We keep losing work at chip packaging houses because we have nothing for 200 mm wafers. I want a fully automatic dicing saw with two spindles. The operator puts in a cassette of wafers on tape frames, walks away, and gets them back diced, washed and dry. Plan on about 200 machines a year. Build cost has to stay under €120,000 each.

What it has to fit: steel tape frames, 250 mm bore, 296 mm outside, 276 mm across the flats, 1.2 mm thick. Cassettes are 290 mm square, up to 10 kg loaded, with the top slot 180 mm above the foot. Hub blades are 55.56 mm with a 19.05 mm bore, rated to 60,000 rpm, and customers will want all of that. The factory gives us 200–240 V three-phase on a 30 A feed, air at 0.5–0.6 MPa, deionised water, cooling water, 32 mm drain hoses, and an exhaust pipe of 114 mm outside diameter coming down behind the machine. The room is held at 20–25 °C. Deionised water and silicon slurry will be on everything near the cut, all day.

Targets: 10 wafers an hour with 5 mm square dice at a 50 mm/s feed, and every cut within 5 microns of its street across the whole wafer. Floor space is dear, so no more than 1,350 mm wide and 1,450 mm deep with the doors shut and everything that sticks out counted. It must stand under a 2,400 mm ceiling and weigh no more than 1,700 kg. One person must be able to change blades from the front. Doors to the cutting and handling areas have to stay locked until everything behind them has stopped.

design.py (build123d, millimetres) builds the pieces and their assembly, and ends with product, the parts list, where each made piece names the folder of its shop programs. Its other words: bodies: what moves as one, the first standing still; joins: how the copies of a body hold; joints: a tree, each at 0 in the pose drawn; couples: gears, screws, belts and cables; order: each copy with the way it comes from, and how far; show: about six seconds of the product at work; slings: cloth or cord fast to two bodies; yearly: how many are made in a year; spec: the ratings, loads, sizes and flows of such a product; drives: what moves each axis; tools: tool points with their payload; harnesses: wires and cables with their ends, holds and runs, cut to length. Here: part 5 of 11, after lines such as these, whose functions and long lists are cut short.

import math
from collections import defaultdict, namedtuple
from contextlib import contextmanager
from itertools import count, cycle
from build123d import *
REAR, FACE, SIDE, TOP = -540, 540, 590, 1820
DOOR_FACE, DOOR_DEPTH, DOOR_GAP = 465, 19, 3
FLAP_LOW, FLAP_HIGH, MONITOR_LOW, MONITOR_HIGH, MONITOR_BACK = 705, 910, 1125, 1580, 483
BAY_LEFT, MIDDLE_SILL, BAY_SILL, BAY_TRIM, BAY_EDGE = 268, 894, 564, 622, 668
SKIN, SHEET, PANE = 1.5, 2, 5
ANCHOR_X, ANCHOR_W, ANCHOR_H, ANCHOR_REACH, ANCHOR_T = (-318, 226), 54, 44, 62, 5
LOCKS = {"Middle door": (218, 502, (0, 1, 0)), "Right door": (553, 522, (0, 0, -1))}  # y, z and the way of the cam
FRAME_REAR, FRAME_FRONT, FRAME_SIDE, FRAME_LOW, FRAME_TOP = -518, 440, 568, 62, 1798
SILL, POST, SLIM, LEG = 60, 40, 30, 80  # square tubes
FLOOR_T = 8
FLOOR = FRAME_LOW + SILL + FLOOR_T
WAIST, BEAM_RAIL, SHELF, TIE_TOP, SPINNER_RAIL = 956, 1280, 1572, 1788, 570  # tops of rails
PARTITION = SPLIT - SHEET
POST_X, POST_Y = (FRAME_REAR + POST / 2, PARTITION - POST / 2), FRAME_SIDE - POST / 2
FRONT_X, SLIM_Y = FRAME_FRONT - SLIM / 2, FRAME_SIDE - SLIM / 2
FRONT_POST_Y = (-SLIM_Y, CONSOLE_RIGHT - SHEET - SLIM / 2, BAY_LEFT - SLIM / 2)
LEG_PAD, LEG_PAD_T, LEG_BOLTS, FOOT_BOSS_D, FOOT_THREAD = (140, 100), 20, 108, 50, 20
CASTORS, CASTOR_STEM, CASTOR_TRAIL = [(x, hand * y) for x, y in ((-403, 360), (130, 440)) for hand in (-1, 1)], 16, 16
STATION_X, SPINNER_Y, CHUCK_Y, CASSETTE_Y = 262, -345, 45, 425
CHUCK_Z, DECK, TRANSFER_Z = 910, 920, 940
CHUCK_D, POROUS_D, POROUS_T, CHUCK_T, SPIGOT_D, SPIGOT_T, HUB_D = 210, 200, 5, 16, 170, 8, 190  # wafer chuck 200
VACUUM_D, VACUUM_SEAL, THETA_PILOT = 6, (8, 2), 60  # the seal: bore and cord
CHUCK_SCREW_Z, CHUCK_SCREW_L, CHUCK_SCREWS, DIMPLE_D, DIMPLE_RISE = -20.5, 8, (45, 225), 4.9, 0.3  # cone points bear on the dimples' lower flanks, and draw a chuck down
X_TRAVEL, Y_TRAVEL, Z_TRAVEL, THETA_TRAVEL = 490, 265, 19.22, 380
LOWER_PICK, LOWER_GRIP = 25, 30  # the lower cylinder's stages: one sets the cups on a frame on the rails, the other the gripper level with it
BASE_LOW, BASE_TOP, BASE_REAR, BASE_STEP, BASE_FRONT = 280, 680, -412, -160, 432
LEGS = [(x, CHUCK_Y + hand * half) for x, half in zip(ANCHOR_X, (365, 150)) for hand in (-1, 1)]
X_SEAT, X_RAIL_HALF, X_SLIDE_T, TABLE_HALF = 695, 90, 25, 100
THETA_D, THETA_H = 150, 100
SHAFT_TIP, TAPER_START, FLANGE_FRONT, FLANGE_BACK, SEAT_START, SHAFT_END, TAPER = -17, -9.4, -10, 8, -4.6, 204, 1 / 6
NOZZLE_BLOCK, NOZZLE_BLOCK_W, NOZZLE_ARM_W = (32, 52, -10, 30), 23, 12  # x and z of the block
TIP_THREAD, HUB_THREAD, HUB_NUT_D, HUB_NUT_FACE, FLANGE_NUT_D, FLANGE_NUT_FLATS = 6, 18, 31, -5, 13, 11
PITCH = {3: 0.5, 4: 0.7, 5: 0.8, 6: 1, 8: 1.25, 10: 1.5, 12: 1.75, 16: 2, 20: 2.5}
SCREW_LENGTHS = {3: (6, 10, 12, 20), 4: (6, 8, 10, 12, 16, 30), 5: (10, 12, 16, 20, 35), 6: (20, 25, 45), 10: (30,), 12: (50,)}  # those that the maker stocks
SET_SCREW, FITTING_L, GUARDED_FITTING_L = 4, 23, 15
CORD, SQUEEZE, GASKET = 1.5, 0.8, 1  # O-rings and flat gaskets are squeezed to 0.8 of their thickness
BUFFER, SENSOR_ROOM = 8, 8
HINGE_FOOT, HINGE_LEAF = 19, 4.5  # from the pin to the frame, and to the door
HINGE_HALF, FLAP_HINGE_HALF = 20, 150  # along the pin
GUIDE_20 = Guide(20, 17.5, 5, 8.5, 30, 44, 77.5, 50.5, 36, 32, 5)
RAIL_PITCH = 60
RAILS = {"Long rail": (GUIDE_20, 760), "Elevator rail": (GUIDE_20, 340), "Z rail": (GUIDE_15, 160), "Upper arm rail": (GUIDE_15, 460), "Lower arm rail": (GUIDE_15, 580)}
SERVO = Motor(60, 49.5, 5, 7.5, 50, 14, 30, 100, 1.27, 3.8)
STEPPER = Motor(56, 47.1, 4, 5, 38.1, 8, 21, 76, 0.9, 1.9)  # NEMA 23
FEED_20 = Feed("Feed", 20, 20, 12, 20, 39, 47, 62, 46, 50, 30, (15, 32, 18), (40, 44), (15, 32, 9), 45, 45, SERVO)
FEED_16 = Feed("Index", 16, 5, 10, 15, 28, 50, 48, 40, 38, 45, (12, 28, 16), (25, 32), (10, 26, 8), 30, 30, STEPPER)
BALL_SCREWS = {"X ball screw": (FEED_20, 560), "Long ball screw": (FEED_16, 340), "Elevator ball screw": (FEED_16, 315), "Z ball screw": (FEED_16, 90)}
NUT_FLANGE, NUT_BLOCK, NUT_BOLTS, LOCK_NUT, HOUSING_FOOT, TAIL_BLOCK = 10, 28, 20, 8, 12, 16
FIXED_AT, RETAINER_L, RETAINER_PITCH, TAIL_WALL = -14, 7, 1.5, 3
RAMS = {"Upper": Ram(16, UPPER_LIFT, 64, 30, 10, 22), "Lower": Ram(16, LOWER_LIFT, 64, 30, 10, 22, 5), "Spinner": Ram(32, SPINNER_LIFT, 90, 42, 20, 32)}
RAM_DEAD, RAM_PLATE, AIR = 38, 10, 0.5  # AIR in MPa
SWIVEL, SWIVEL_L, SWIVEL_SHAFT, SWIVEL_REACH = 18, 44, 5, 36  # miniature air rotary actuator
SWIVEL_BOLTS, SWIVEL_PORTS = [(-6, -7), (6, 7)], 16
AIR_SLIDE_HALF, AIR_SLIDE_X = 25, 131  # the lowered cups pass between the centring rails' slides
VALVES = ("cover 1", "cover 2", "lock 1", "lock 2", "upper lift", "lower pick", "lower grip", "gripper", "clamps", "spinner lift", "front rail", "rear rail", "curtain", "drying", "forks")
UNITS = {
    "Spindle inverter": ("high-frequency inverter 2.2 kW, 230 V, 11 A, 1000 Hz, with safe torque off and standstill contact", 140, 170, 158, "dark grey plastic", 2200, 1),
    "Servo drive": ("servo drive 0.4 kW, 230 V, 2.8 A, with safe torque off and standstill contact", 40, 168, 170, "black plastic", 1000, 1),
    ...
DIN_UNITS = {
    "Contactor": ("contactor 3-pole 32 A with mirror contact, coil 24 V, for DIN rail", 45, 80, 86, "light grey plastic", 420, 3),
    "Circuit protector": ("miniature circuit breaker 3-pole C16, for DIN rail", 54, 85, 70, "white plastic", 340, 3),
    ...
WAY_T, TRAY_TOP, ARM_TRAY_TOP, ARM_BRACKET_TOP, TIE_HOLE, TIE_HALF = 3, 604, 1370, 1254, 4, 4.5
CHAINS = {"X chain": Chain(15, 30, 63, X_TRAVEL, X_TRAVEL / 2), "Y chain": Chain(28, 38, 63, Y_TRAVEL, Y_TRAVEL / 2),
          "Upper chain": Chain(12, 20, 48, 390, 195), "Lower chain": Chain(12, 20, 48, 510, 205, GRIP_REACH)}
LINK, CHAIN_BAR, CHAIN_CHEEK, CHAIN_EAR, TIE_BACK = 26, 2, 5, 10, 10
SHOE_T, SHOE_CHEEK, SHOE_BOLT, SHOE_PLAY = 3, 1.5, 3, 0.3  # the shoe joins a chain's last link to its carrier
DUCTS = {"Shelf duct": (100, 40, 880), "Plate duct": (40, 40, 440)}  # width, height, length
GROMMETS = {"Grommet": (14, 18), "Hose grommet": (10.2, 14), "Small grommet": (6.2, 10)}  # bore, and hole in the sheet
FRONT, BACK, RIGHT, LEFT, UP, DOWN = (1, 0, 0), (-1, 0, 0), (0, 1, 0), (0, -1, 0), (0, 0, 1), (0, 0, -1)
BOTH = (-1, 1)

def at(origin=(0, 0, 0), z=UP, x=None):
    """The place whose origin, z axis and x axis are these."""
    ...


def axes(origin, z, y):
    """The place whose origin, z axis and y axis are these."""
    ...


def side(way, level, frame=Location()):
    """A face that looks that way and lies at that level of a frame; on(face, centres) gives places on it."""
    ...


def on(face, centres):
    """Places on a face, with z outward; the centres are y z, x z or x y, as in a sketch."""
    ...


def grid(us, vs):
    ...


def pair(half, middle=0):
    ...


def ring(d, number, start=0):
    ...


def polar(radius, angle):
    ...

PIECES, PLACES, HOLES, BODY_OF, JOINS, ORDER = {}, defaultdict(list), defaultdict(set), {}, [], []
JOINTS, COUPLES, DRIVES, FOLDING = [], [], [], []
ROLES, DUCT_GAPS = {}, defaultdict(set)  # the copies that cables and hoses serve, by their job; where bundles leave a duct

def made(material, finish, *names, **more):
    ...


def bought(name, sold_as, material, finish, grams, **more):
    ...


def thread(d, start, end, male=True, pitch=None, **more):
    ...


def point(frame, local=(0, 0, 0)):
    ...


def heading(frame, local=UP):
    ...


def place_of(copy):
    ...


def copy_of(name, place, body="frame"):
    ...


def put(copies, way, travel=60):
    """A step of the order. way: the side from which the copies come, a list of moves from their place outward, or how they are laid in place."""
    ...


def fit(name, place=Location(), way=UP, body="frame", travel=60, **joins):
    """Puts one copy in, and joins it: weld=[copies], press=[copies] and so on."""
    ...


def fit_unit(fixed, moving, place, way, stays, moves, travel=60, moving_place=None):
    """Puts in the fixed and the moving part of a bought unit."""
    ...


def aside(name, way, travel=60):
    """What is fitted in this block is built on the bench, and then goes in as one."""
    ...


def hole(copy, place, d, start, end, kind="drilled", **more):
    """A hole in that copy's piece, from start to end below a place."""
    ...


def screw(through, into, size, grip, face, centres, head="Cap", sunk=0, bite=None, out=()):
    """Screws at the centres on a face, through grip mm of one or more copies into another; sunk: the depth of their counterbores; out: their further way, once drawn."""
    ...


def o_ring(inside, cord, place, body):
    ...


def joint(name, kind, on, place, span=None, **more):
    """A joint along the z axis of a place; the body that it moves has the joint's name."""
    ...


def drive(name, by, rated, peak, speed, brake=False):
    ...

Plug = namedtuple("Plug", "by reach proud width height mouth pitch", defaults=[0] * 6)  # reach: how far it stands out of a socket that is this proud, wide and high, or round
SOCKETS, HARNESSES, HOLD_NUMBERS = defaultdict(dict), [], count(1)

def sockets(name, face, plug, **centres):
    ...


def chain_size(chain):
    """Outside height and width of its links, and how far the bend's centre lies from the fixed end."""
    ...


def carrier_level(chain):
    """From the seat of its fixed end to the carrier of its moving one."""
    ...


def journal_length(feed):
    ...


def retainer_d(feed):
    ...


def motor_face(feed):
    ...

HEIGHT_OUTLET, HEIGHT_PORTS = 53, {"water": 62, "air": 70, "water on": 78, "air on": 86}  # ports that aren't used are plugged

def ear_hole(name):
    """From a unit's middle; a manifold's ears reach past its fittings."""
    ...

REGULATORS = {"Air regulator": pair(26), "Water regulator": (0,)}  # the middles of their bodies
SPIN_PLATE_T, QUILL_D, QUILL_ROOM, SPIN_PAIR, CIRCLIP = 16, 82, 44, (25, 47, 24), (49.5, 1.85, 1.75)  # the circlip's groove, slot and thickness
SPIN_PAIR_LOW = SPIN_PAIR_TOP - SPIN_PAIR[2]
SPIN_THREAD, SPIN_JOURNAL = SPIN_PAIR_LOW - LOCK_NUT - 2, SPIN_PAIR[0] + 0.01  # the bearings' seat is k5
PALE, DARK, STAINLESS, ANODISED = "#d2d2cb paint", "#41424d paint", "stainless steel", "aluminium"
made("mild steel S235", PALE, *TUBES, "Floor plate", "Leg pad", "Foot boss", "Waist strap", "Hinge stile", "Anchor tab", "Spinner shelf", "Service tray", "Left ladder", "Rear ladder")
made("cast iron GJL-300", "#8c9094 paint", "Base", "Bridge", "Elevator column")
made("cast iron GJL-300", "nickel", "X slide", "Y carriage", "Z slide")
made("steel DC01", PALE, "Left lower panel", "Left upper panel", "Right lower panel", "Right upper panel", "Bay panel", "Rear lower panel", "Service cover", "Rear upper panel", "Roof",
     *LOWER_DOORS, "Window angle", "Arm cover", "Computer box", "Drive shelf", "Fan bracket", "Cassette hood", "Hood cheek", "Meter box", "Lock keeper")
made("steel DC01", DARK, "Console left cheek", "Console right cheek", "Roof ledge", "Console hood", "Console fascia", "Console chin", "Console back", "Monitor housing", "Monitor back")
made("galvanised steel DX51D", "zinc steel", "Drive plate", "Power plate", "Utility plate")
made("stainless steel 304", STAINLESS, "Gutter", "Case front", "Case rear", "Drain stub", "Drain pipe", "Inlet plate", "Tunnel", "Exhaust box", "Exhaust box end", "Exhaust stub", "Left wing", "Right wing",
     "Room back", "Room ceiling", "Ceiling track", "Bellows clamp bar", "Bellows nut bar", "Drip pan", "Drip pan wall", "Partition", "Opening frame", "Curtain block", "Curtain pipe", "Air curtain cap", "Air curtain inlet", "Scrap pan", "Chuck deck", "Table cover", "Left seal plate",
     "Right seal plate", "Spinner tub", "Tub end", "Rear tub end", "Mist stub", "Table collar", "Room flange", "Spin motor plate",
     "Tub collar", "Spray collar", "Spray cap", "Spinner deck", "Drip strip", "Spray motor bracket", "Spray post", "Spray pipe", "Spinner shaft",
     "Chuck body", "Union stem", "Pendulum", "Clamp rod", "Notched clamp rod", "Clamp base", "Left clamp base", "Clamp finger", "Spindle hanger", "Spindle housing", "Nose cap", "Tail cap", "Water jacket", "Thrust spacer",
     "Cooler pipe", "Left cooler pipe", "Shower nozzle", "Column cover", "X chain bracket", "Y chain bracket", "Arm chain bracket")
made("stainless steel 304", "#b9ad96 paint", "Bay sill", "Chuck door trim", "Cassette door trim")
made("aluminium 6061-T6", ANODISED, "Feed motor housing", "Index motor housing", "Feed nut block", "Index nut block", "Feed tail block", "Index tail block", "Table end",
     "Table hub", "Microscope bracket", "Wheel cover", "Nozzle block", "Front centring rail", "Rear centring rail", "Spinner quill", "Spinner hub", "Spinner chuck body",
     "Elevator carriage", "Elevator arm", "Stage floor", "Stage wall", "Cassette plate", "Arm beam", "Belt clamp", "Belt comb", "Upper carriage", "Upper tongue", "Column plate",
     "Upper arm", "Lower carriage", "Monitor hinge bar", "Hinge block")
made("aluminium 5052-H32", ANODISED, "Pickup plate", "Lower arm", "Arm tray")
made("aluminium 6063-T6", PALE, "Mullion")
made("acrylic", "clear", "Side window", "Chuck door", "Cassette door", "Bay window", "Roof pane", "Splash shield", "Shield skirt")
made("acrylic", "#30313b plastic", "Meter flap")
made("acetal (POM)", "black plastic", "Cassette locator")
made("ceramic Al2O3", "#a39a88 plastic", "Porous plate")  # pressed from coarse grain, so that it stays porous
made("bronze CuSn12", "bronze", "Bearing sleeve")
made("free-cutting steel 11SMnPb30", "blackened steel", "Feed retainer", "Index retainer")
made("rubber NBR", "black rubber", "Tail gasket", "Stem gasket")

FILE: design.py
for prefix, more in (("", {}), ("Left-hand ", {"left": True})):  # both blades turn the same way, so spindle 2 has left-hand threads
    made("stainless steel 440C", "ground steel", (prefix + "spindle shaft").capitalize(), threads=[thread(TIP_THREAD, SHAFT_TIP, TAPER_START - 2, **more)])
    made("stainless steel 420", "ground steel", (prefix + "blade flange").capitalize(), threads=[thread(HUB_THREAD, FLANGE_FRONT, SEAT_START - 1.5, pitch=1, **more)])
    made("stainless steel 420", STAINLESS, (prefix + "flange nut").capitalize(), threads=[thread(TIP_THREAD, SHAFT_TIP, FLANGE_FRONT, False, **more)])
    made("stainless steel 420", STAINLESS, (prefix + "hub nut").capitalize(), threads=[thread(HUB_THREAD, FLANGE_FRONT, HUB_NUT_FACE, False, 1, **more)])
made("FR4", "green plastic", "Sensor board")


def unit(sold_as, material, *parts):
    """The parts of one bought unit, each as (name, finish, grams)."""
    for name, finish, grams in parts:
        bought(name, sold_as, material, finish, grams)


unit("profile rail and carriage 20, standard, cut to length, 17.8 kN", "bearing steel", ("Long rail", "ground steel", 1680), ("Elevator rail", "ground steel", 750), ("Guide block 20", "ground steel", 300))
unit("profile rail and carriage 15, standard, cut to length, 11.4 kN", "bearing steel", ("Z rail", "ground steel", 230), ("Upper arm rail", "ground steel", 670), ("Lower arm rail", "ground steel", 840), ("Guide block 15", "ground steel", 180))
unit("ground ball screw and nut 20 x 20, 11.1 kN", "bearing steel", ("X ball screw", "bright steel", 1400), ("Feed ball nut", "grey steel", 380))
unit("ground ball screw and nut 16 x 5, cut to length, 13.5 kN", "bearing steel", ("Long ball screw", "bright steel", 560), ("Elevator ball screw", "bright steel", 520), ("Z ball screw", "bright steel", 180), ("Index ball nut", "grey steel", 220))
unit("matched pair of angular contact bearings 7002, face to face, 15 x 32 x 18, preloaded", "bearing steel", ("Feed pair outer", "ground steel", 40), ("Feed pair inner", "ground steel", 24))
unit("matched pair of angular contact bearings 7001, face to face, 12 x 28 x 16, preloaded", "bearing steel", ("Index pair outer", "ground steel", 28), ("Index pair inner", "ground steel", 16))
unit("matched pair of sealed angular contact bearings 7005, back to back, 25 x 47 x 24, preloaded", "bearing steel", ("Spinner pair outer", "ground steel", 95), ("Spinner pair inner", "ground steel", 60))
unit("precision lock nut M15 x 1", "steel C45", ("Feed lock nut", "blackened steel", 14))
unit("precision lock nut M12 x 1", "steel C45", ("Index lock nut", "blackened steel", 12))
unit("urethane buffer washer 38 x 22 x 8", "rubber PU", ("Feed buffer", "#c98a2b rubber", 7))
unit("urethane buffer washer 27 x 18 x 8", "rubber PU", ("Index buffer", "#c98a2b rubber", 3))
unit("stop pin M5 with urethane sleeve 12 x 24", "steel and urethane", ("Stop pin", "#c98a2b plastic", 11))
unit("flat inductive sensor 8 x 23, range 2.5, 24 V, with lead", "plastic", ("Home sensor", "black plastic", 4))
unit("sealing plug M5 x 4, hexagon socket, coated thread", "stainless steel 304", ("Port plug", STAINLESS, 0.5))
unit("air pin cylinder 6 x 4, body M10 x 1 with guide nose, hardened pin 4, spring return, sealed switch 24 V for pin drawn", "stainless steel", ("Shaft lock", STAINLESS, 17), ("Lock pin", "steel", 1.5))
unit("earthing carbon brush 5 with spring in a screw-in holder M8 x 1", "stainless steel and carbon", ("Brush holder", STAINLESS, 7), ("Carbon brush", "black plastic", 0.6))
unit("bellows coupling 10 N m, 40 x 44, clamp hubs 12 and 14", "aluminium", ("Feed coupling", ANODISED, 110))
unit("bellows coupling 2 N m, 25 x 32, clamp hubs 8 and 10", "aluminium", ("Index coupling", ANODISED, 30))
unit("bellows coupling 10 N m, 40 x 44, clamp hubs 14 and 20", "aluminium", ("Spinner coupling", ANODISED, 100))
for feed, number in ((FEED_20, 6002), (FEED_16, 6000)):
    for race in ("inner", "outer"):
        PIECES[f"{feed.name} bearing {race}"] = {"bought": f"BEARING {number}"}
    PIECES[f"{feed.name} lock nut"]["threads"] = [thread(feed.fixed[0], 0, LOCK_NUT, male=False, pitch=1)]
    PIECES[f"{feed.name} retainer"]["threads"] = [thread(retainer_d(feed), -2, -2 - RETAINER_L, pitch=RETAINER_PITCH)]
for name, (feed, length) in BALL_SCREWS.items():
    PIECES[name]["threads"] = [thread(feed.fixed[0], -journal_length(feed), LOCK_NUT + 2 - journal_length(feed), pitch=1)]
unit("AC servo motor 60 x 100, plain shaft 14, 230 V 0.4 kW, 3000 rpm", "aluminium and steel", ("Servo motor", "black paint", 1130), ("Servo shaft", "steel", 130))
unit("AC servo motor 60 x 100, hollow shaft 14 x 4, rotary vacuum seal and port, 230 V 0.4 kW, 3000 rpm", "aluminium and steel", ("Spin motor", "black paint", 1130), ("Spin shaft", "steel", 150))
unit("NEMA stepper motor 23, 56 x 76, shaft 8, 1.9 N m, 3 A, insulated for 160 V", "aluminium and steel", ("Stepper motor", "black paint", 1020), ("Stepper shaft", "steel", 30))
unit("NEMA stepper motor 23 with holding brake, 56 x 116, shaft 8, 1.9 N m, 3 A, insulated for 160 V", "aluminium and steel", ("Braked motor", "black paint", 1450), ("Braked shaft", "steel", 30))
unit("NEMA stepper motor 23 with absolute encoder, 56 x 96, shaft 8, 1.9 N m, 3 A, insulated for 160 V", "aluminium and steel", ("Spray motor", "black paint", 1100), ("Spray shaft", "steel", 30))
unit("direct-drive table motor 150 x 100 with bearing and encoder, with leads, 230 V, 10 N m, hole 35", "aluminium and steel", ("Theta motor", "black paint", 4200), ("Theta rotor", "steel", 2800))
unit(f"guided four-position air cylinder 16, two stages of {LOWER_PICK} and {LOWER_GRIP}, with rod lock and four reed switches", "aluminium and steel", ("Lower cylinder", ANODISED, 380), ("Lower ram", "steel", 180))
for name, case, moving in (("Upper", 580, 290), ("Spinner", 820, 640)):
    unit(f"guided air cylinder {RAMS[name].bore} x {RAMS[name].stroke} with rod lock and two reed switches", "aluminium and steel", (f"{name} cylinder", ANODISED, case), (f"{name} ram", "steel", moving))
unit("miniature air rotary actuator, double shaft 5, 0.3 N m", "stainless steel", ("Rotary actuator", STAINLESS, 70), ("Rotary actuator shaft", "steel", 11))
unit("miniature air rotary actuator with two barbs and a sealed switch 24 V for shut, double shaft 5, 0.3 N m", "stainless steel", ("Cover actuator", STAINLESS, 72), ("Cover actuator shaft", "steel", 11))
unit("air slide table cylinder 8 x 15 with two reed switches", "stainless steel", ("Air slide", STAINLESS, 75), ("Air slide table", "steel", 35))
unit("parallel air gripper cylinder, stroke 3, 10 N, spring return, with a frame sensor 24 V in its jaw", "aluminium", ("Gripper", "black plastic", 50), ("Gripper jaw", ANODISED, 5))
unit("vacuum cup 14 on a sprung holder of stroke 8, M5, side barb", "aluminium and rubber", ("Vacuum cup", "black rubber", 6))
unit("barbed distributor, one to four, for tube 4, stud M5", "aluminium", ("Cup manifold", ANODISED, 5))
unit("timing pulley T5, 20 teeth, 10 mm belt, bore 8", "aluminium 6061", ("Belt pulley", ANODISED, 34))
unit("toothed idler T5, 20 teeth, with ball bearings on an eccentric sleeve", "aluminium and steel", ("Idler stud", "steel", 28), ("Idler pulley", ANODISED, 36))
unit("timing belt T5, 10 wide, 1380 long, 276 teeth", "rubber", ("Arm belt", "black rubber", 34))
unit("linear scale slim, measures 270, 0.1 micron, absolute, 5 V", "aluminium", ("Linear scale", ANODISED, 300), ("Scale head", "black plastic", 70))
for name, sold_as, grams in (("Front bellows", "300 x 42, 20 folds with stiffeners, 70 to 560 long", 90), ("Rear bellows", "300 x 42, 20 folds with stiffeners, 84 to 574 long", 400),
                             ("Outer ceiling bellows", "200 x 20 with skirts, 16 folds, 60 to 325 long", 60), ("Middle ceiling bellows", "200 x 20 with skirts, 16 folds, 60 to 380 long", 160)):
    bought(name, f"bellows way cover {sold_as}", "rubber coated fabric", "black rubber", grams, flexible=True)
unit("built-in spindle motor 38 x 70, 1.8 kW, 200 V, 60000 rpm", "electrical steel and copper", ("Spindle stator", "copper", 390), ("Spindle rotor", "steel", 75))
unit("diamond hub blade 55.56 x 19.05 x 0.04", "aluminium", ("Hub blade", ANODISED, 17))
unit("alignment microscope with camera, direct and ring light, throttled air hood that purges the lens and blows the street dry, 6 W over Ethernet", "aluminium", ("Microscope", "black paint", 900))
unit("optical blade breakage sensor, 24 V, output 0 to 10 V", "stainless steel and plastic", ("Breakage sensor", "black plastic", 18))
unit("optical fork sensor for blade height with rinsing and drying jets, ports for tube 4, 24 V, output 0 to 10 V", "stainless steel and plastic", ("Height sensor", STAINLESS, 90))
unit("push-in fitting M5 for tube 4", "plastic and stainless steel", ("Tube fitting", "light grey plastic", 3))
unit("push-in fitting M5 for tube 6", "plastic and stainless steel", ("Hose fitting", "light grey plastic", 4))
unit("sintered silencer M5", "stainless steel", ("Silencer", STAINLESS, 3))
unit("rubber grommet 14 for hole 18, sheet 2", "rubber EPDM", ("Grommet", "black rubber", 1.2))
unit("rubber grommet 10 for hole 14, sheet 2", "rubber EPDM", ("Hose grommet", "black rubber", 0.9))
unit("rubber grommet 6 for hole 10, sheet 2", "rubber EPDM", ("Small grommet", "black rubber", 0.6))
for name, chain in CHAINS.items():
    grams = round((chain.travel / 2 + math.pi * chain.radius + 2 * LINK) * (chain.height + chain.width) / 130)
    bought(name, f"drag chain {chain.height} x {chain.width} inside, R {chain.radius}, travel {chain.travel}", "pa6 glass filled", "black plastic", grams)
    bought(f"{name} shoe", f"mounting bracket for the moving end of an energy chain {chain.height} x {chain.width}, {2 * LINK + chain.overrun} long", "pa6 glass filled", "black plastic", round((chain.height + chain.width) / 5))
for name, (width, height, length) in DUCTS.items():
    bought(name, f"self-adhesive slotted wiring duct {width} x {height}, {length} long", "PVC", "grey plastic", round(length * (width + 1.4 * height) / 480))
unit("tube fitting M5 for tube 4 with kink spring", "stainless steel", ("Guarded fitting", STAINLESS, 6))
unit("concealed stop hinge 40, stainless, stops at 90 degrees", "stainless steel 304", ("Hinge foot", STAINLESS, 46), ("Hinge leaf", STAINLESS, 30))
unit("concealed stop hinge 300, stainless, stops at 90 degrees", "stainless steel 304", ("Flap hinge foot", STAINLESS, 260), ("Flap hinge leaf", STAINLESS, 270))
unit("flat surface hinge 40 x 60, stainless, one wing tapped M4", "stainless steel 304", ("Hinge plate", STAINLESS, 33), ("Hinge wing", STAINLESS, 30))
unit("pot magnet 16 on a post M4, 30 N", "steel", ("Door catch", "zinc steel", 20))
unit("cam lock 16, quarter turn", "zinc", ("Door lock", "chrome", 20), ("Door lock cam", "chrome", 11))
unit("coded safety door switch with guard locking 1000 N, locked by spring, released by solenoid 24 V 4 W, magnetic catch 20 N, 2 NC", "plastic and metal", ("Door switch", "black plastic", 160))
unit("coded magnet and locking tongue for a safety door switch, two inserts M4", "plastic and metal", ("Door magnet", "black plastic", 20))
unit("bow handle 160, M5", "PA6-GF30", ("Door handle", "black plastic", 55))
unit("bow handle 305, M5", "aluminium", ("Monitor bar", "black paint", 200))
unit("touch panel 15 inch, USB-C for picture, touch and 25 W, VESA 100", "glass and steel", ("Touch screen", "#1d2236 plastic", 3400))
unit("touch pen in an adhesive holder", "ABS", ("Stylus holder", "black plastic", 12))
unit("emergency stop button 22 mm, 40 mm head, twist release, 2 NC, with yellow plate 70", "plastic", ("Stop switch", "yellow plastic", 50), ("Stop button", "red plastic", 20))
unit("key selector switch 16 mm, 24 V", "zinc and plastic", ("Key switch", "chrome", 28))
unit("pilot lamp 16 mm, LED 24 V, green", "plastic", ("Pilot lamp", "green plastic", 10))
unit("panel push button 16 mm, 24 V", "plastic", ("Push button", "black plastic", 10))
unit("bulkhead union M16 for tube 10", "stainless steel", ("Inlet union", STAINLESS, 40))
unit("light tower 46 mm, 3 segments, LED 24 V 3 W", "PC", ("Tower body", "white plastic", 200), ("Green lens", "#19b088 plastic", 55), ("Amber lens", "#f39423 plastic", 55), ("Red lens", "#cf2f4d plastic", 55))
unit("float flowmeter with needle valve, 0.3 to 3 l/min", "plastic", ("Flowmeter", "black plastic", 78), ("Flowmeter knob", "#3f86c2 plastic", 3))
unit("acrylic float flowmeter with needle valve, 0.5 to 5 l/min", "acrylic", ("Console flowmeter", "clear", 70))
unit("snap-in panel socket, two USB-A, with hub and lead", "plastic", ("USB port", "black plastic", 12))
unit("snap-in panel socket RJ45 with lead", "plastic", ("LAN port", "#b3ad9c plastic", 9))
unit("adhesive cable clip", "PA6", ("Cable clip", "white plastic", 2))
unit("PVC drain elbow 100, 90 degrees, ring socket, push-on inlet with lip seal", "PVC", ("Exhaust elbow", "white plastic", 430))
unit("PVC ball valve 15", "PVC", ("Drain valve", "#5d646d plastic", 110), ("Drain valve handle", "red plastic", 15))
unit("levelling foot M20 x 90 with lock nut, base 80, 1500 kg", "steel", ("Levelling foot", "zinc steel", 805))
unit("low swivel castor 75 x 40, stem M16, 800 kg", "steel and nylon", ("Castor", "black paint", 1000))
unit("fan 80 x 25, 24 V 3 W", "plastic", ("Fan", "black plastic", 85))
unit("top-hat rail 35 x 7.5, 430 long", "steel", ("DIN rail", "zinc steel", 150))
unit("top-hat rail 35 x 7.5, 330 long", "steel", ("Short DIN rail", "zinc steel", 115))
unit("air filter-regulator and mist separator G3/8 with gauge, pressure switch and, in its last outlet, a monitored dump and soft-start valve 24 V 2 W, 0.01 micron", "aluminium and plastic",
     ("Air regulator", "light grey plastic", 1400))
unit("water filter-regulator G3/8 with gauge", "stainless steel and plastic", ("Water regulator", STAINLESS, 900))
unit("two-fluid cleaning nozzle, weld sockets 5, orifices 0.7 for water and 1.2 for air", "stainless steel 304", ("Spray nozzle", STAINLESS, 12))
unit("coaxial solenoid shut-off valve 2/2 for water, normally closed, 24 V 5 W, bulkhead thread M16 x 1, tube 10", "stainless steel", ("Inlet valve", STAINLESS, 190))
unit("optical leak sensor 24 V, with adhesive holder and lead", "plastic", ("Leak sensor", "black plastic", 8))
unit("diffuse photoelectric sensor 24 V, range 100, snap-in for hole 12, with lead", "plastic", ("Cassette sensor", "black plastic", 8))
unit("side-looking diffuse photoelectric sensor 24 V, range 300, sealed, stud M5 with lock nut, with lead", "plastic", ("Frame sensor", "black plastic", 10))
unit("air reservoir 5 l, 1 MPa, with check valve at its inlet", "steel", ("Air reservoir", "blue paint", 4200))
unit("snap-in board support 10", "PA6", ("Standoff", "white plastic", 0.4))
for name, (sold_as, _, _, _, finish, grams, _) in (UNITS | DIN_UNITS).items():
    bought(name, sold_as, "plastic and metal", finish, grams)
PIECES["Set screw"] = {"bought": "ISO4026 M4x4"}
PIECES["Castor nut"] = {"bought": "ISO4032 M16"}
bought("Chuck screw", "set screw with cone point ISO 4027 M4x8", "stainless steel 304", STAINLESS, 0.5, threads=[thread(SET_SCREW, SET_SCREW / 2, CHUCK_SCREW_L + 0.5)])
bought("Spinner circlip", "bore circlip DIN 472 47 x 1.75, groove 49.5 x 1.85", "spring steel", "blackened steel", 6.5, flexible=True)
bought("Spinner lock nut", "precision lock nut M25 x 1.5", "steel C45", "blackened steel", 30, threads=[thread(SPIN_PAIR[0], 0, LOCK_NUT, male=False, pitch=1.5)])
PIECES["Spinner shaft"]["threads"] = [thread(SPIN_PAIR[0], SPIN_THREAD, SPIN_PAIR_LOW - 1.5, pitch=1.5)]
PIECES["Bridge dowel"] = {"bought": "ISO2338 10x50"}
PIECES["Pendulum pin"] = {"bought": "ISO2338 3x20", "material": "stainless steel 304"}
bought("Drain hose", "drain hose 32 x 3, 1600 long, with two ear clamps", "rubber EPDM", "black rubber", 700, tube=38)
bought("Mist hose", "spiral suction hose 50 x 3, 570 long, with two ear clamps", "rubber EPDM", "black rubber", 300, tube=56)
unit("sealed panel socket M12 power, 4 pins, with solder cups, thread M12 x 1.5", "stainless steel", ("Spindle socket", STAINLESS, 14))
PIECES["Clinch nut"] = {"bought": "CLINCH M4", "material": "stainless steel 420"}
bought("Mains gland", "cable gland M25 x 1.5, cable 9 to 17 mm", "PA6", "grey plastic", 18, threads=[thread(25, 0, -8, pitch=1.5)])
bought("Panel nut", "panel nut M16 x 1", "brass", "nickel", 2.8, threads=[thread(16, 0, 3, male=False, pitch=1)])
bought("Stop switch nut", "panel nut M22 x 1", "plastic", "black plastic", 2, threads=[thread(22, 0, 5, male=False, pitch=1)])
for name, d in (("Key switch", 16), ("Pilot lamp", 16), ("Push button", 16), ("Inlet union", 16), ("Inlet valve", 16), ("Door lock", 16), ("Tower body", 16), ("Stop switch", 22)):
    PIECES[name]["threads"] = [thread(d, 0, -14, pitch=1)]
PIECES["Levelling foot"]["threads"] = [thread(20, 30, -50)]
PIECES["Castor"]["threads"] = [thread(CASTOR_STEM, 0, -26)]


# ---------------------------------------------------------------- sockets and ports of the bought units

def header(pins, pitch=3.81):
    return Plug(f"pluggable {pitch} {{}}", 10, 2, pitch * pins + 1.5, 8)


def terminals(pins, pitch):
    return Plug("ferrule", 5, 1, pitch * pins - 1, 8, pitch=pitch)


def push_in(tube):
    return Plug("fitting", 0, 8, tube + 5, mouth=round(0.65 * tube))


def in_line(labels, start, pitch, v):
    return {label: (start + k * pitch, v) for k, label in enumerate(labels)}


RJ45, USB_A, USB_C, D_SUB = Plug("RJ45", 22, 2, 16, 14), Plug("USB-A", 24, 1, 15, 7), Plug("USB-C", 20, 1, 10, 4), Plug("D-sub 15", 34, 2, 39, 12)
M8, M12, REED_PLUG = Plug("M8 3", 28, 6, 8), Plug("M12 {}", 40, 8, 12), Plug("JST PH {}", 1, 2, 14, 6)
SERVO_PLUG, STEPPER_PLUG, ENCODER_PLUG = Plug("Mini-Fit 2x2", 11, 3, 12, 12), Plug("Mini-Fit 2x3", 11, 3, 16, 12), Plug("Micro-Fit 2x3", 8, 3, 12, 9)
TAIL_END, THICK_TAIL, BARB, MOUTH = Plug("lead", 0, 3, 6), Plug("lead", 0, 4, 10), Plug("fitting", 0, 6, 2.5, mouth=1.5), Plug("fitting")


def faces_of(name):
    """Front, top and bottom of a cased unit, and the step beside the nose of one on a rail."""
    _, _, h, d, *_ = (UNITS | DIN_UNITS)[name]
    return side(UP, d), side(RIGHT, h / 2), side(LEFT, -h / 2), side(UP, 0.7 * d)


front, *_ = faces_of("Spindle inverter")
sockets("Spindle inverter", front, terminals(4, 7.5), mains=(-48, 70), mains_on=(48, 70), motor=(0, 45))
sockets("Spindle inverter", front, terminals(1, 7.5), earth=(28, 45))
sockets("Spindle inverter", front, RJ45, bus=(45, -55), bus_on=(-45, -15))
sockets("Spindle inverter", front, header(5), stop=(45, 6), stop_on=(-45, 6))
front, *_ = faces_of("Servo drive")
sockets("Servo drive", front, terminals(4, 7.5), mains=(0, 76), mains_on=(0, 62))
sockets("Servo drive", front, header(4, 5.08), motor=(0, 44))
sockets("Servo drive", front, ENCODER_PLUG, encoder=(-9, 24))
sockets("Servo drive", front, header(3), home=(9, 24))
sockets("Servo drive", front, RJ45, bus=(0, -55), bus_on=(0, -15))
sockets("Servo drive", front, header(5), stop=(0, 9), stop_on=(0, -2))
front, *_ = faces_of("Stepper driver")
sockets("Stepper driver", front, STEPPER_PLUG, **in_line([f"motor {k}" for k in (1, 2, 3, 4)], 36, -24, 60))
sockets("Stepper driver", front, header(3), **in_line([f"home {k}" for k in (1, 2, 3, 4)], 36, -24, 42))
sockets("Stepper driver", front, ENCODER_PLUG, scale_1=(12, 24), scale_2=(-12, 24))
sockets("Stepper driver", front, header(2, 5.08), supply=(36, 24))
sockets("Stepper driver", front, header(5), stop=(36, 6), stop_on=(-36, 6))
sockets("Stepper driver", front, terminals(3, 7.5), mains=(-14, -68), mains_on=(12, -68))
sockets("Stepper driver", front, RJ45, bus=(36, -55), bus_on=(-36, -15))
front, _, _, step = faces_of("IO module")
sockets("IO module", front, header(16), valves=(37, 15))
sockets("IO module", front, header(10), ejectors=(-18, 15))
sockets("IO module", step, header(12), water=(30, -38))
sockets("IO module", step, header(14), sensors=(-5, 38))
sockets("IO module", front, header(6), **in_line(("upper lift", "lower lift", "spinner lift", "pressure", "board"), 52, -26, 0))
sockets("IO module", front, header(5), **in_line(("lamp", "key 1", "key 2", "tower", "supply"), 52, -26, -15))
sockets("IO module", step, header(4), coolant=(40, 38))

sockets("IO module", step, RJ45, bus=(-30, -38), bus_on=(-56, -38))
front, _, _, step = faces_of("Safety relay")
sockets("Safety relay", front, header(4), contactor_1=(11, 15), contactor_2=(-11, 15), stop=(11, 0), reset=(-11, 0), dump=(13, -15))
sockets("Safety relay", front, header(6), door_1=(-9, -15))
sockets("Safety relay", step, header(6), door_2=(9, -38))
sockets("Safety relay", step, header(3), supply=(11, 38))
sockets("Safety relay", step, header(5), drivers=(-11, 38))
front, _, _, step = faces_of("Fuse module")
sockets("Fuse module", front, header(2, 5.08), **in_line(("fan 1", "fan 2", "driver 1", "driver 2"), 22.5, -15, 15), **in_line(("relay", "computer", "ioniser"), 22.5, -15, 0), **in_line(("io", "board"), 22.5, -15, -15))
sockets("Fuse module", step, terminals(2, 10), feed=(0, 38))
*_, step = faces_of("Power supply")
sockets("Power supply", step, terminals(2, 10), output=(0, 44))
sockets("Power supply", step, terminals(3, 7.5), mains=(0, -40))
sockets("Computer", side(BACK, -130), RJ45, bus=(-40, 25), camera_1=(-67, 25), camera_2=(-67, 50), lan=(-94, 25))
sockets("Computer", side(BACK, -130), USB_A, usb=(-94, 50))
sockets("Computer", side(BACK, -130), header(2, 5.08), supply=(-40, 50))
sockets("Computer", side(FRONT, 130), USB_C, screen=(120, 55))
sockets("Ioniser", side(UP, 60), header(2), supply=(-55, 0))

_, top, bottom, _ = faces_of("Main breaker")
sockets("Main breaker", top, terminals(3, 20), line=(0, 25))
sockets("Main breaker", bottom, terminals(3, 20), load=(0, 25))
sockets("Mains filter", faces_of("Mains filter")[2], terminals(3, 12), line=(45, 25), load=(-45, 25))
for name, pitch, levels in (("Contactor", 14, {"": 25, " 2": 42}), ("Circuit protector", 17.5, {"": 25})):
    _, top, bottom, _ = faces_of(name)
    sockets(name, top, terminals(3, pitch), **{"top" + label: (0, level) for label, level in levels.items()})
    sockets(name, bottom, terminals(3, pitch), bottom=(0, 25))
sockets("Contactor", side(RIGHT, 22), header(4), coil=(0, 76))
_, top, bottom, _ = faces_of("Terminal row")
sockets("Terminal row", bottom, terminals(4, 8.2), cord=(49.5, 25))
sockets("Terminal row", bottom, terminals(3, 8.2), spindles_in=(12.4, 25), servos_in=(-20.6, 25))
sockets("Terminal row", bottom, terminals(2, 8.2), supply_in=(-53.6, 25))
sockets("Terminal row", top, terminals(4, 8.2), spindles=(16.5, 25), servos=(-16.5, 25))
sockets("Terminal row", top, terminals(3, 8.2), mains=(45.4, 25), supply=(-49.5, 25))
sockets("Terminal row", top, terminals(1, 8.2), earth=(61.8, 25))

front, top, bottom, _ = faces_of("Valve manifold")
sockets("Valve manifold", top, push_in(4), **in_line([f"{valve} a" for valve in VALVES], -38, 9.5, 18))
sockets("Valve manifold", top, push_in(4), **{label: centre for label, centre in in_line([f"{valve} b" for valve in VALVES], -38, 9.5, 38).items() if not label.startswith(("lock", "gripper", "curtain", "drying", "forks"))})
sockets("Valve manifold", top, Plug("D-sub 25", 34, 2, 53, 12), coils=(-72, 28))
sockets("Valve manifold", front, REED_PLUG, **in_line(("cover 1", "cover 2", "lock 1", "lock 2", "front rail", "rear rail", "frame", "cassette", "gripper"), -47, 17, 28))
sockets("Valve manifold", front, header(14), sensors=(-35, 5))
sockets("Valve manifold", bottom, push_in(10), supply=(-49, 35))
_, top, bottom, _ = faces_of("Vacuum ejector")
sockets("Vacuum ejector", top, push_in(4), **in_line(("upper", "lower", "chuck", "spinner"), -7.5, 15, 20))
sockets("Vacuum ejector", top, D_SUB, coils=(-15, 55))
sockets("Vacuum ejector", bottom, push_in(6), supply=(35, 35))
_, top, bottom, _ = faces_of("Water valve")
sockets("Water valve", top, push_in(6), cutting_1=(-5, 25), cutting_2=(15, 25), spray=(40, 45), curtain=(60, 45))
sockets("Water valve", top, M12, coils=(-60, 48))
sockets("Water valve", top, push_in(4), rinse=(-22, 25))
sockets("Water valve", bottom, M8, **in_line(("leak", "water", "coolant in"), -66, 18, 11))
sockets("Water valve", bottom, push_in(10), supply=(-60, 35))
front, _, bottom, _ = faces_of("Coolant manifold")
sockets("Coolant manifold", front, push_in(6), **in_line(("flow 1", "flow 2", "return 1", "return 2"), -36, 24, 0))
sockets("Coolant manifold", front, TAIL_END, switches=(-46, 13))
sockets("Coolant manifold", bottom, push_in(10), coolant_in=(-30, 25), coolant_out=(30, 25))
for name, bodies in REGULATORS.items():
    sockets(name, side(LEFT, -12), push_in(10), inlet=(-bodies[-1] - 35, 35))
    sockets(name, side(RIGHT, 12), push_in(10), outlet=(bodies[-1] + 35, 35))
sockets("Air regulator", side(LEFT, -12), push_in(10), reservoir=(61, 35))
sockets("Air regulator", side(RIGHT, 22), push_in(6), ejectors=(20, 35))
sockets("Air regulator", side(UP, 62), TAIL_END, switch=(26, 0), dump=(61, 0))
sockets("Air reservoir", side(BACK, -160), push_in(10), inlet=(0, 75))
sockets("Air reservoir", side(BACK, -160), push_in(6), bearing_1=(-10, 105), bearing_2=(10, 105))
for name in ("Flowmeter", "Console flowmeter"):
    sockets(name, side(DOWN, 0), push_in(6), inlet=(0, -36), outlet=(0, 6))

for name in ("Servo motor", "Spin motor"):
    sockets(name, side(RIGHT, SERVO.square / 2 + 4), SERVO_PLUG, motor=(-8, 14 - SERVO.length))
    sockets(name, side(RIGHT, SERVO.square / 2 + 4), ENCODER_PLUG, encoder=(8, 14 - SERVO.length))
for name in ("Stepper motor", "Braked motor"):
    sockets(name, side(RIGHT, STEPPER.square / 2 + 4), STEPPER_PLUG, motor=(0, 14 - STEPPER.length))
sockets("Spray motor", side(RIGHT, STEPPER.square / 2 + 4), STEPPER_PLUG, motor=(7, 14 - STEPPER.length))
sockets("Spray motor", side(RIGHT, STEPPER.square / 2 + 4), ENCODER_PLUG, encoder=(-9, 14 - STEPPER.length))
sockets("Theta motor", side(LEFT, -THETA_D / 2 - 3), THICK_TAIL, motor=(-19, 15), encoder=(-3, 15))
for name, hand, inlets in (("Upper", -1, dict(a=(-8, 0), b=(8, 0))), ("Lower", 1, dict(pick_a=(-6, -6), pick_b=(8, -6), grip_a=(-6, 6), grip_b=(8, 6)))):
    sockets(f"{name} cylinder", side(DOWN, -RAMS[name].stroke - RAM_DEAD), push_in(4), **inlets)
    sockets(f"{name} cylinder", side(DOWN, -RAMS[name].stroke - RAM_DEAD), REED_PLUG, reeds=(22 * hand, 0))
sockets("Spinner cylinder", side(BACK, -45), push_in(4), a=(8, -65), b=(8, -20))
sockets("Spinner cylinder", side(BACK, -45), REED_PLUG, reeds=(-12, -65))
sockets("Cover actuator", side(UP, SWIVEL / 2), BARB, a=(0, -SWIVEL_PORTS), b=(0, SWIVEL_PORTS))
sockets("Cover actuator", side(UP, SWIVEL / 2), TAIL_END, switch=(0, 0))
sockets("Shaft lock", side(RIGHT, 5), BARB, port=(0, 7))
sockets("Shaft lock", side(RIGHT, 5), TAIL_END, switch=(0, 15))
sockets("Air slide", side(BACK, -AIR_SLIDE_HALF), BARB, a=(-8, 4), b=(8, 4))
sockets("Air slide", side(BACK, -AIR_SLIDE_HALF), TAIL_END, reeds=(0, 4))
sockets("Gripper", side(BACK, -12), BARB, port=(0, -18))
sockets("Gripper", side(BACK, -12), REED_PLUG, sensor=(0, -9))
sockets("Home sensor", side(FRONT, 19), TAIL_END, lead=(0, 3.7))
for label, way in (("left", LEFT), ("right", RIGHT)):
    sockets("Height sensor", side(way, 3 * way[1]), Plug("lead"), **{label: (HEIGHT_OUTLET, -5)})
    sockets("Height sensor", side(way, 3 * way[1]), MOUTH, **{f"{label} {port}": (x, -6) for port, x in HEIGHT_PORTS.items()})
    sockets("Breakage sensor", side(way, 10 * way[1]), Plug("lead"), **{label: (NOZZLE_BLOCK[1] + 5, NOZZLE_BLOCK_W / 2)})
sockets("Scale head", side(UP, -1), TAIL_END, lead=(GUIDE_20.height - 5, 0))
sockets("Door switch", side(RIGHT, 25), THICK_TAIL, lead=(0, 6))
sockets("Fan", side(RIGHT, 40), TAIL_END, lead=(26, 6))
sockets("Microscope", side(UP, 325), RJ45, camera=(0, 0))
sockets("Microscope", side(BACK, -15), push_in(4), purge=(0, 80))
sockets("Tower body", side(DOWN, -14), M12, lamps=(0, 0))
sockets("Touch screen", side(BACK, MONITOR_BACK + SHEET - FACE), USB_C._replace(proud=0), screen=(90, -125))
for name in ("USB port", "LAN port"):
    sockets(name, side(BACK, -8), Plug("lead"), lead=(0, -11))
for name in ("Pilot lamp", "Key switch", "Push button"):
    sockets(name, side(DOWN, -30), Plug("solder", 1, pitch=6), lugs=(0, 0))
sockets("Stop switch", side(DOWN, -48), Plug("ferrule", 5, pitch=4.5), contacts=(0, 0))
sockets("Spindle stator", side(UP, 70), Plug("lead", pitch=1.8), lead=ring(33, 8, 225)[0])
sockets("Spindle socket", side(DOWN, -8), Plug("solder", 1, pitch=2), cups=(0, 0))
sockets("Spindle socket", side(UP, 14), Plug("M12 power 4", 46), power=(0, 0))
sockets("Brush holder", side(UP, 8), Plug("spade 4.8", 12), tab=(0, 0))
for name, level in (("Tube fitting", FITTING_L), ("Hose fitting", FITTING_L), ("Guarded fitting", GUARDED_FITTING_L)):
    sockets(name, side(UP, level), MOUTH, mouth=(0, 0))
for name in ("Inlet union", "Inlet valve"):
    sockets(name, side(DOWN, -22), MOUTH, mouth=(0, 0))
sockets("Inlet valve", side(LEFT, -13.5), TAIL_END, lead=(0, 10))
sockets("Leak sensor", side(UP, 11), TAIL_END, lead=(0, 0))
sockets("Cassette sensor", side(LEFT, -8), TAIL_END, lead=(0, 9))
sockets("Frame sensor", side(LEFT, -7), TAIL_END, lead=(0, 12))
sockets("Spin motor", side(DOWN, -SERVO.length - 26), MOUTH, vacuum=(0, 0))
sockets("Vacuum cup", side(FRONT, 11), MOUTH, barb=(0, 8))
for angle in (45, 135, 180, 225, 315):
    sockets("Cup manifold", side(FRONT, 13, Rot(0, 0, angle)), MOUTH, **{f"barb {angle}": (0, 8)})


# ---------------------------------------------------------------- fitting: what recurs

def button(through, into, grip, face, centres, bite=3, out=()):
    screw(through, into, 4, grip, face, centres, "Button", bite=bite, out=out)


def flush(through, into, size, grip, face, centres, bite, out=()):
    """Cap screws in counterbores that are as deep as a stock length asks."""
    length = max(n for n in SCREW_LENGTHS[size] if n <= grip + bite - size - 0.5)
    screw(through, into, size, grip, face, centres, sunk=grip + bite - length, bite=bite, out=out)


def lay_rail(name, place, seat, pitch=RAIL_PITCH):
    guide, length = RAILS[name]
    number = (length - 14) // pitch + 1
    rail = fit(name, place, heading(place), BODY_OF[seat])
    screw(rail, seat, guide.bolt, guide.rail_h, side(UP, guide.rail_h, place), [((k - (number - 1) / 2) * pitch, 0) for k in range(number)], sunk=guide.sink)
    return rail


def run_blocks(rail, spots, body, end=1):
    """Guide blocks, slid on over one end of their rail, with their grease nipples outward."""
    (guide, length), place = RAILS[rail.rpartition("-")[0]], place_of(rail)
    return [fit(f"Guide block {guide.size}", place * Pos(x, 0, 0) * Rot(0, 0, 180 * (x < max(spots))), heading(place, (end, 0, 0)), body, length / 2 - end * x + guide.length / 2 + 1)
            for x in sorted(spots, reverse=end < 0)]


def screw_to_blocks(slide, thickness, guide, blocks, out=()):
    for copy in blocks:
        flush(slide, copy, guide.bolt, thickness, side(UP, guide.height + thickness, place_of(copy)), grid(pair(guide.along / 2), pair(guide.across / 2)), guide.bite, out)


def fit_motor(kind, place, seat, turns, bite=None, out=()):
    motor = SERVO if kind in ("Servo", "Spin") else STEPPER
    case, shaft = fit_unit(f"{kind} motor", f"{kind} shaft", place, heading(place, DOWN), BODY_OF[seat], turns, motor.reach + 5)
    screw(case, seat, motor.bolt, motor.flange, side(DOWN, -motor.flange, place), grid(pair(motor.bolts / 2), pair(motor.bolts / 2)), bite=bite, out=out)
    return case, shaft


def fit_home_sensor(axis, place, seat):
    ROLES[f"{axis} home"] = fit("Home sensor", place, heading(place), BODY_OF[seat], 15)
    screw(ROLES[f"{axis} home"], seat, 3, SENSOR_ROOM - 0.6, side(UP, SENSOR_ROOM - 0.6, place), [(11, 0)], sunk=3.4, bite=6)


def fit_feed(axis, name, kind, place, nut_at, seat, travel, speed, sense=1, hand=1, turn=0):
    """A ball screw drive, built on the bench and screwed to its seat, with the joints of its axis; sense -1 if the axis runs toward the motor; hand and turn: where the sensor's lead and the motor's socket point."""
    (feed, length), fixed, turns = BALL_SCREWS[name], BODY_OF[seat], axis.split()[0] + " screw"
    outward, inward, nut_place, tail_place = heading(place), heading(place, DOWN), place * Pos(0, 0, nut_at), place * Pos(0, 0, length)
    fixed_place = place * Pos(0, 0, FIXED_AT - feed.fixed[2])
    fit_home_sensor(axis, nut_place * at((-8 * hand, -feed.low, NUT_BLOCK / 2 - sense * 10), RIGHT, (hand, 0, 0)), seat)  # the nut block covers it at home
    with aside(f"{axis} drive", heading(place, RIGHT)):
        spindle, nut = fit_unit(name, f"{feed.name} ball nut", place, UP, turns, axis, moving_place=nut_place)
        nut_block = fit(f"{feed.name} nut block", nut_place, outward, axis, length - nut_at + 20)
        screw(nut, nut_block, 5, NUT_FLANGE, side(DOWN, -NUT_FLANGE, nut_place), grid(*map(pair, polar(feed.pcd / 2, feed.angle))), bite=6)
        with aside(f"{axis} bearing", inward):
            housing = fit(f"{feed.name} motor housing", place, body=fixed)
            fit_unit(f"{feed.name} pair outer", f"{feed.name} pair inner", fixed_place, outward, fixed, turns)
            retainer = fit(f"{feed.name} retainer", place, outward, fixed)
            fit(f"{feed.name} buffer", place * Pos(0, 0, -2), outward, fixed, glue=[retainer])
        fit(f"{feed.name} lock nut", place * Pos(0, 0, 1 - journal_length(feed)), inward, turns)
        coupling = fit(f"{feed.name} coupling", place * Pos(0, 0, -journal_length(feed) - feed.end_l - 2), inward, turns, clamp=[spindle])
        case, shaft = fit_motor(kind, place * Pos(0, 0, motor_face(feed)) * Rot(0, 0, -hand * turn), housing, turns)
        JOINS.append([coupling, shaft, "clamp"])
        if length > 100:
            with aside(f"{axis} tail", outward):
                tail = fit(f"{feed.name} tail block", tail_place, body=fixed)
                fit(f"{feed.name} buffer", tail_place * Pos(0, 0, -TAIL_WALL - BUFFER), inward, fixed, glue=[tail])
                tail_inner, _ = fit_unit(f"{feed.name} bearing inner", f"{feed.name} bearing outer", tail_place, outward, turns, fixed)
            JOINS.append([tail_inner, spindle, "press"])
    feet = side(RIGHT, HOUSING_FOOT - feed.low, place)
    screw(housing, seat, 5, HOUSING_FOOT, feet, grid(pair(feed.motor.square / 2 + 8), (-14, motor_face(feed) + 12)))
    if length > 100:
        screw(tail, seat, 5, HOUSING_FOOT, feet, grid(pair(feed.tail[1] / 2 + 12), [length + TAIL_BLOCK / 2 - TAIL_WALL]))
    joint(axis, "slide", fixed, at(point(nut_place), outward if sense > 0 else inward), [0, travel])
    joint(turns, "hinge", fixed, place)
    COUPLES.append({"follows": turns, "drive": axis, "ratio": -sense * 360 / feed.lead, "between": [spindle, nut], "unit": True})
    newtons = 2000 * math.pi * 0.9 / feed.lead  # for each N m
    drive(axis, [case, shaft], feed.motor.rated * newtons, feed.motor.peak * newtons, speed, kind == "Braked")
    return nut_block


def screw_to_nut(slide, thickness, feed, nut_block):
    flush(slide, nut_block, 5, thickness, side(RIGHT, feed.rise + thickness, place_of(nut_block)), grid(pair(17), [NUT_BOLTS]), 8)


def fit_cylinder(name, axis, place, way, fixed, **more):
    ram = RAMS[name]
    parts = fit_unit(f"{name} cylinder", f"{name} ram", place, way, fixed, axis)
    joint(axis, "slide", fixed, place, [0, ram.stroke], **more)
    push = AIR * math.pi * ram.bore ** 2 / 4
    drive(axis, parts, 0.75 * push, push, 200, True)
    return parts


def fit_swivel(name, axis, place, seat, way, angle):
    case, shaft = fit_unit(name, f"{name} shaft", place, UP, BODY_OF[seat], axis)
    flush(case, seat, 3, SWIVEL, side(UP, SWIVEL / 2, place), SWIVEL_BOLTS, 6)
    joint(axis, "hinge", BODY_OF[seat], at(point(place), heading(place, way)), [0, angle])
    drive(axis, [case, shaft], 0.3, 0.3, 360)
    return shaft


def fit_in_panel(name, place, t, body="frame"):
    part = fit(name, place, heading(place), body)
    fit("Panel nut", place * Pos(0, 0, -t - 3), heading(place, DOWN), body, 35)
    return part


def fit_cased(name, place, plate):
    case = fit(name, place, heading(place), travel=20)
    button(case, plate, 3, side(UP, 3, place), grid([0], pair(ear_hole(name))))
    return case


def fit_rail(name, place, plate, *row):
    """A top-hat rail, and the units that snap onto it, each as (name, y)."""
    rail = fit(name, place, BACK)
    button(rail, plate, 1, side(UP, 1, place), grid(pair(140), [0]))
    return [fit(unit_name, Pos(0, y - point(place)[1], 0) * place, BACK, snap=[rail]) for unit_name, y in row]


def fit_chain(name, axis, moving_end, toward, up, seat, out=()):
    """A drag chain, screwed to its seat; moving_end: on its carrier's face; toward: the way to its bend; up: from the seat to the carrier."""
    chain = CHAINS[name]
    height, width, _ = chain_size(chain)
    place = at(moving_end, up, toward) * Pos(-chain.ahead, 0, -carrier_level(chain))
    ROLES[f"{axis} chain"] = fit(name, place, [heading(place, (0, 0, 0.5)), heading(place, (5, 0, 0)), *out])
    button(ROLES[f"{axis} chain"], seat, CHAIN_BAR, side(UP, CHAIN_BAR, place), grid([LINK / 2], pair((width + CHAIN_EAR) / 2)), out=out and [heading(place, (0, 0, height)), *out])


def fit_chain_shoe(axis, carrier, *out):
    """The shoe slides onto the chain's moving end, and is screwed to the carrier from inside the loop."""
    copy = ROLES[f"{axis} chain"]
    name = copy.rpartition("-")[0]
    chain = CHAINS[name]
    place, clear = place_of(copy) * at((chain.ahead - chain.overrun, 0, carrier_level(chain)), DOWN), chain_size(chain)[0] + 10
    shoe = fit(f"{name} shoe", place, [heading(place, (0, 0, 0.2)), heading(place, (-LINK - 6, 0, 0)), heading(place, (0, 0, clear)), *out], BODY_OF[carrier])
    screw(shoe, carrier, SHOE_BOLT, SHOE_T, side(UP, SHOE_T, place), grid([LINK / 2], pair((chain.width + SHOE_BOLT) / 2)), "Countersunk", bite=WAY_T, out=[heading(place, (0, 0, clear)), *out])


def fit_clinch_nut(sheet, place):
    hole(sheet, place, 5.4, 0, SHEET)
    return fit("Clinch nut", place, heading(place), press=[sheet])


def fit_grommet(sheet, place, name="Grommet"):
    hole(sheet, place, GROMMETS[name][1], 0, SHEET)
    return fit(name, place, heading(place), BODY_OF[sheet], 10, snap=[sheet])


def fit_flowmeter(names, place, plate, way):
    parts = [copy_of(name, place) for name in names]
    put(parts, way)
    button(plate, parts[0], SHEET, side(DOWN, -SHEET, place), grid([0], pair(48)), 6)
    for plug, port in SOCKETS[names[0]].values():
        hole(plate, place * port, plug.width + 1, -SHEET, 0)
    return parts[0]


def fit_chuck(name, place, hub, body):
    o_ring(*VACUUM_SEAL, place * Pos(0, 0, -CHUCK_T - SPIGOT_T - SQUEEZE * VACUUM_SEAL[1] / 2), body)
    with aside(f"{body} chuck", UP):
        chuck = fit(name, place, body=body)
        fit("Porous plate", place, body=body, glue=[chuck])
    for angle in CHUCK_SCREWS:
        mouth, wall = place * Rot(0, 0, angle) * at((HUB_D / 2, 0, CHUCK_SCREW_Z), FRONT), (HUB_D - SPIGOT_D) / 2
        hole(hub, mouth, SET_SCREW, 0, wall + 2, "tapped", thread=wall + 2, pitch=PITCH[SET_SCREW])
        fit("Chuck screw", mouth * Pos(0, 0, DIMPLE_RISE - wall - DIMPLE_D / 2), [heading(mouth, (0, 0, 26)), (0, 0, 130)], body)


HINGE_HOLES = grid([18], pair(12))


def fit_hinges(body, places, way, parts=("Hinge foot", "Hinge leaf"), flipped=False):
    """Feet and leaves; a place's z is the pin, its x points into the door and its y along it."""
    return zip(*[fit_unit(*parts, place * Rot(180 * flipped, 0, 0), way, "frame", body, moving_place=place) for place in places])


def screw_hinge(foot, seat, out=(), half=HINGE_HALF):
    button(foot, seat, 2, side(FRONT, 2 - HINGE_FOOT, place_of(foot)), grid([18], pair(half + 5)), 4, out)


def hang(door, t, leaves):
    for leaf in leaves:
        button(door, leaf, t, side(FRONT, HINGE_LEAF + t, place_of(leaf)), HINGE_HOLES)


# ---------------------------------------------------------------- fitting: frame

sills = [fit("Base sill", at((FRAME_REAR, y, FRAME_LOW + SILL / 2), FRONT)) for y in pair(FRAME_SIDE - SILL / 2)]
beams = [fit("Base beam", at((x, SILL - FRAME_SIDE, FRAME_LOW + SILL / 2), RIGHT), weld=sills) for x in (FRAME_REAR + SILL / 2, *ANCHOR_X, FRAME_FRONT - SILL / 2)]
floor = fit("Floor plate", weld=sills + beams)
FEET = grid((-395, 310), pair(470))
for x, y in FEET:
    fit("Foot boss", Pos(x, y, FRAME_LOW), DOWN, weld=[floor])
pads = [fit("Leg pad", Pos(x, y, BASE_LOW), weld=[fit("Base leg", Pos(x, y, FLOOR), weld=[floor])]) for x, y in LEGS]
rear_posts, middle_posts = ([fit("Post", Pos(x, y, FLOOR), weld=[floor]) for y in pair(POST_Y)] for x in POST_X)
window_post, console_post, door_post, bay_post = (fit(name, Pos(FRONT_X, y, FLOOR), weld=[floor]) for name, y in zip(("Window post", "Console post", "Door post", "Bay post"), (*FRONT_POST_Y, SLIM_Y)))
rear_rails = {z: fit("Rear cross rail", at((POST_X[0], POST - FRAME_SIDE, z - POST / 2), RIGHT), BACK, weld=rear_posts) for z in (WAIST, SHELF)}
middle_rails = {z: fit("Middle cross rail", at((POST_X[1], POST - FRAME_SIDE, z - POST / 2), RIGHT), FRONT, weld=middle_posts) for z in (BEAM_RAIL, SHELF)}
straps = [fit("Waist strap", Pos(0, y, WAIST), weld=posts) for y, *posts in zip(pair(POST_Y), rear_posts, middle_posts)]
top_rails = [fit("Top rail", at((FRAME_REAR, y, FRAME_TOP - POST / 2), FRONT), weld=posts) for y, *posts in zip(pair(POST_Y), rear_posts, middle_posts)]
for rails, name, x in ((rear_rails, "Rear cross rail", POST_X[0]), (middle_rails, "Middle cross rail", POST_X[1])):
    rails[FRAME_TOP] = fit(name, at((x, POST - FRAME_SIDE, FRAME_TOP - POST / 2), RIGHT), weld=top_rails)
spinner_tie = fit("Side tie", at((PARTITION, -SLIM_Y, SPINNER_RAIL - SLIM / 2), FRONT), weld=[middle_posts[0], window_post])
spinner_rail = fit("Spinner rail", at((FRONT_X, SLIM - FRAME_SIDE, SPINNER_RAIL - SLIM / 2), RIGHT), FRONT, weld=[window_post, console_post])
shelf = fit("Spinner shelf", weld=[spinner_tie, spinner_rail])
window_tie, bay_tie = (fit("Side tie", at((PARTITION, y, z - SLIM / 2), FRONT), weld=posts) for y, z, posts in (
    (-SLIM_Y, WAIST, (middle_posts[0], window_post)), (SLIM_Y, BAY_EDGE - SKIN, (middle_posts[1], bay_post))))
top_ties = [fit("Top tie", at((PARTITION, y, TIE_TOP - SLIM / 2), FRONT), weld=ends)
            for y, *ends in zip(FRONT_POST_Y, (window_post, console_post, door_post), (top_rails[0], middle_rails[FRAME_TOP], middle_rails[FRAME_TOP]))]
bay_rail = fit("Bay rail", at((FRONT_X, BAY_LEFT, BAY_SILL - SLIM / 2), RIGHT), FRONT, weld=[door_post, bay_post])
hinge_stile = fit("Hinge stile", way=RIGHT, weld=[bay_tie])
tray = fit("Service tray", weld=[middle_posts[0], console_post])
left_ladder = fit("Left ladder", way=RIGHT, weld=[tray, straps[0], top_rails[0]])
rear_ladder = fit("Rear ladder", way=FRONT, weld=[rear_rails[WAIST], rear_rails[SHELF]])
for (hand, sill), x in grid(zip(BOTH, sills), ANCHOR_X):
    fit("Anchor tab", at((x, hand * (SIDE - 4), FRAME_LOW), UP, (-hand, 0, 0)), DOWN, travel=15, weld=[sill])
for (y, z, way), post in zip(LOCKS.values(), (door_post, bay_post)):
    fit("Lock keeper", at((DOOR_FACE, y, z), FRONT, way), FRONT, weld=[post])
for place in on(side(DOWN, FRAME_LOW), FEET):
    fit("Levelling foot", place, DOWN)
for place in on(side(DOWN, FLOOR - FLOOR_T), CASTORS):
    hole(floor, place, CASTOR_STEM + 1, 0, FLOOR_T)
    fit("Castor", place, DOWN)
    fit("Castor nut", Pos(point(place, (0, 0, -FLOOR_T))))

# ---------------------------------------------------------------- fitting: base, X axis, water case

AXIS = Pos(0, CHUCK_Y, 0)
TABLE = Pos(STATION_X, CHUCK_Y, 0)
CHUCK = Pos(STATION_X, CHUCK_Y, CHUCK_Z)

base = fit("Base", AXIS, [(0, 0, 10), (-1000, 0, 0)])
for pad in pads:
    screw(pad, base, 12, LEG_PAD_T, side(DOWN, -LEG_PAD_T, place_of(pad)), grid(pair(LEG_BOLTS / 2), [0]))
X_RAIL_MIDDLE, X_NUT, X_SHOULDER = 17, 66, -182
x_blocks = [copy for y in pair(X_RAIL_HALF, CHUCK_Y) for copy in run_blocks(lay_rail("Long rail", Pos(X_RAIL_MIDDLE, y, X_SEAT), base), pair(60, STATION_X - X_RAIL_MIDDLE), "x axis")]
x_nut = fit_feed("x axis", "X ball screw", "Servo", axes((X_SHOULDER, CHUCK_Y, X_SEAT + GUIDE_20.height - FEED_20.rise), FRONT, UP), STATION_X + X_NUT - X_SHOULDER, base, X_TRAVEL, 1000, -1)
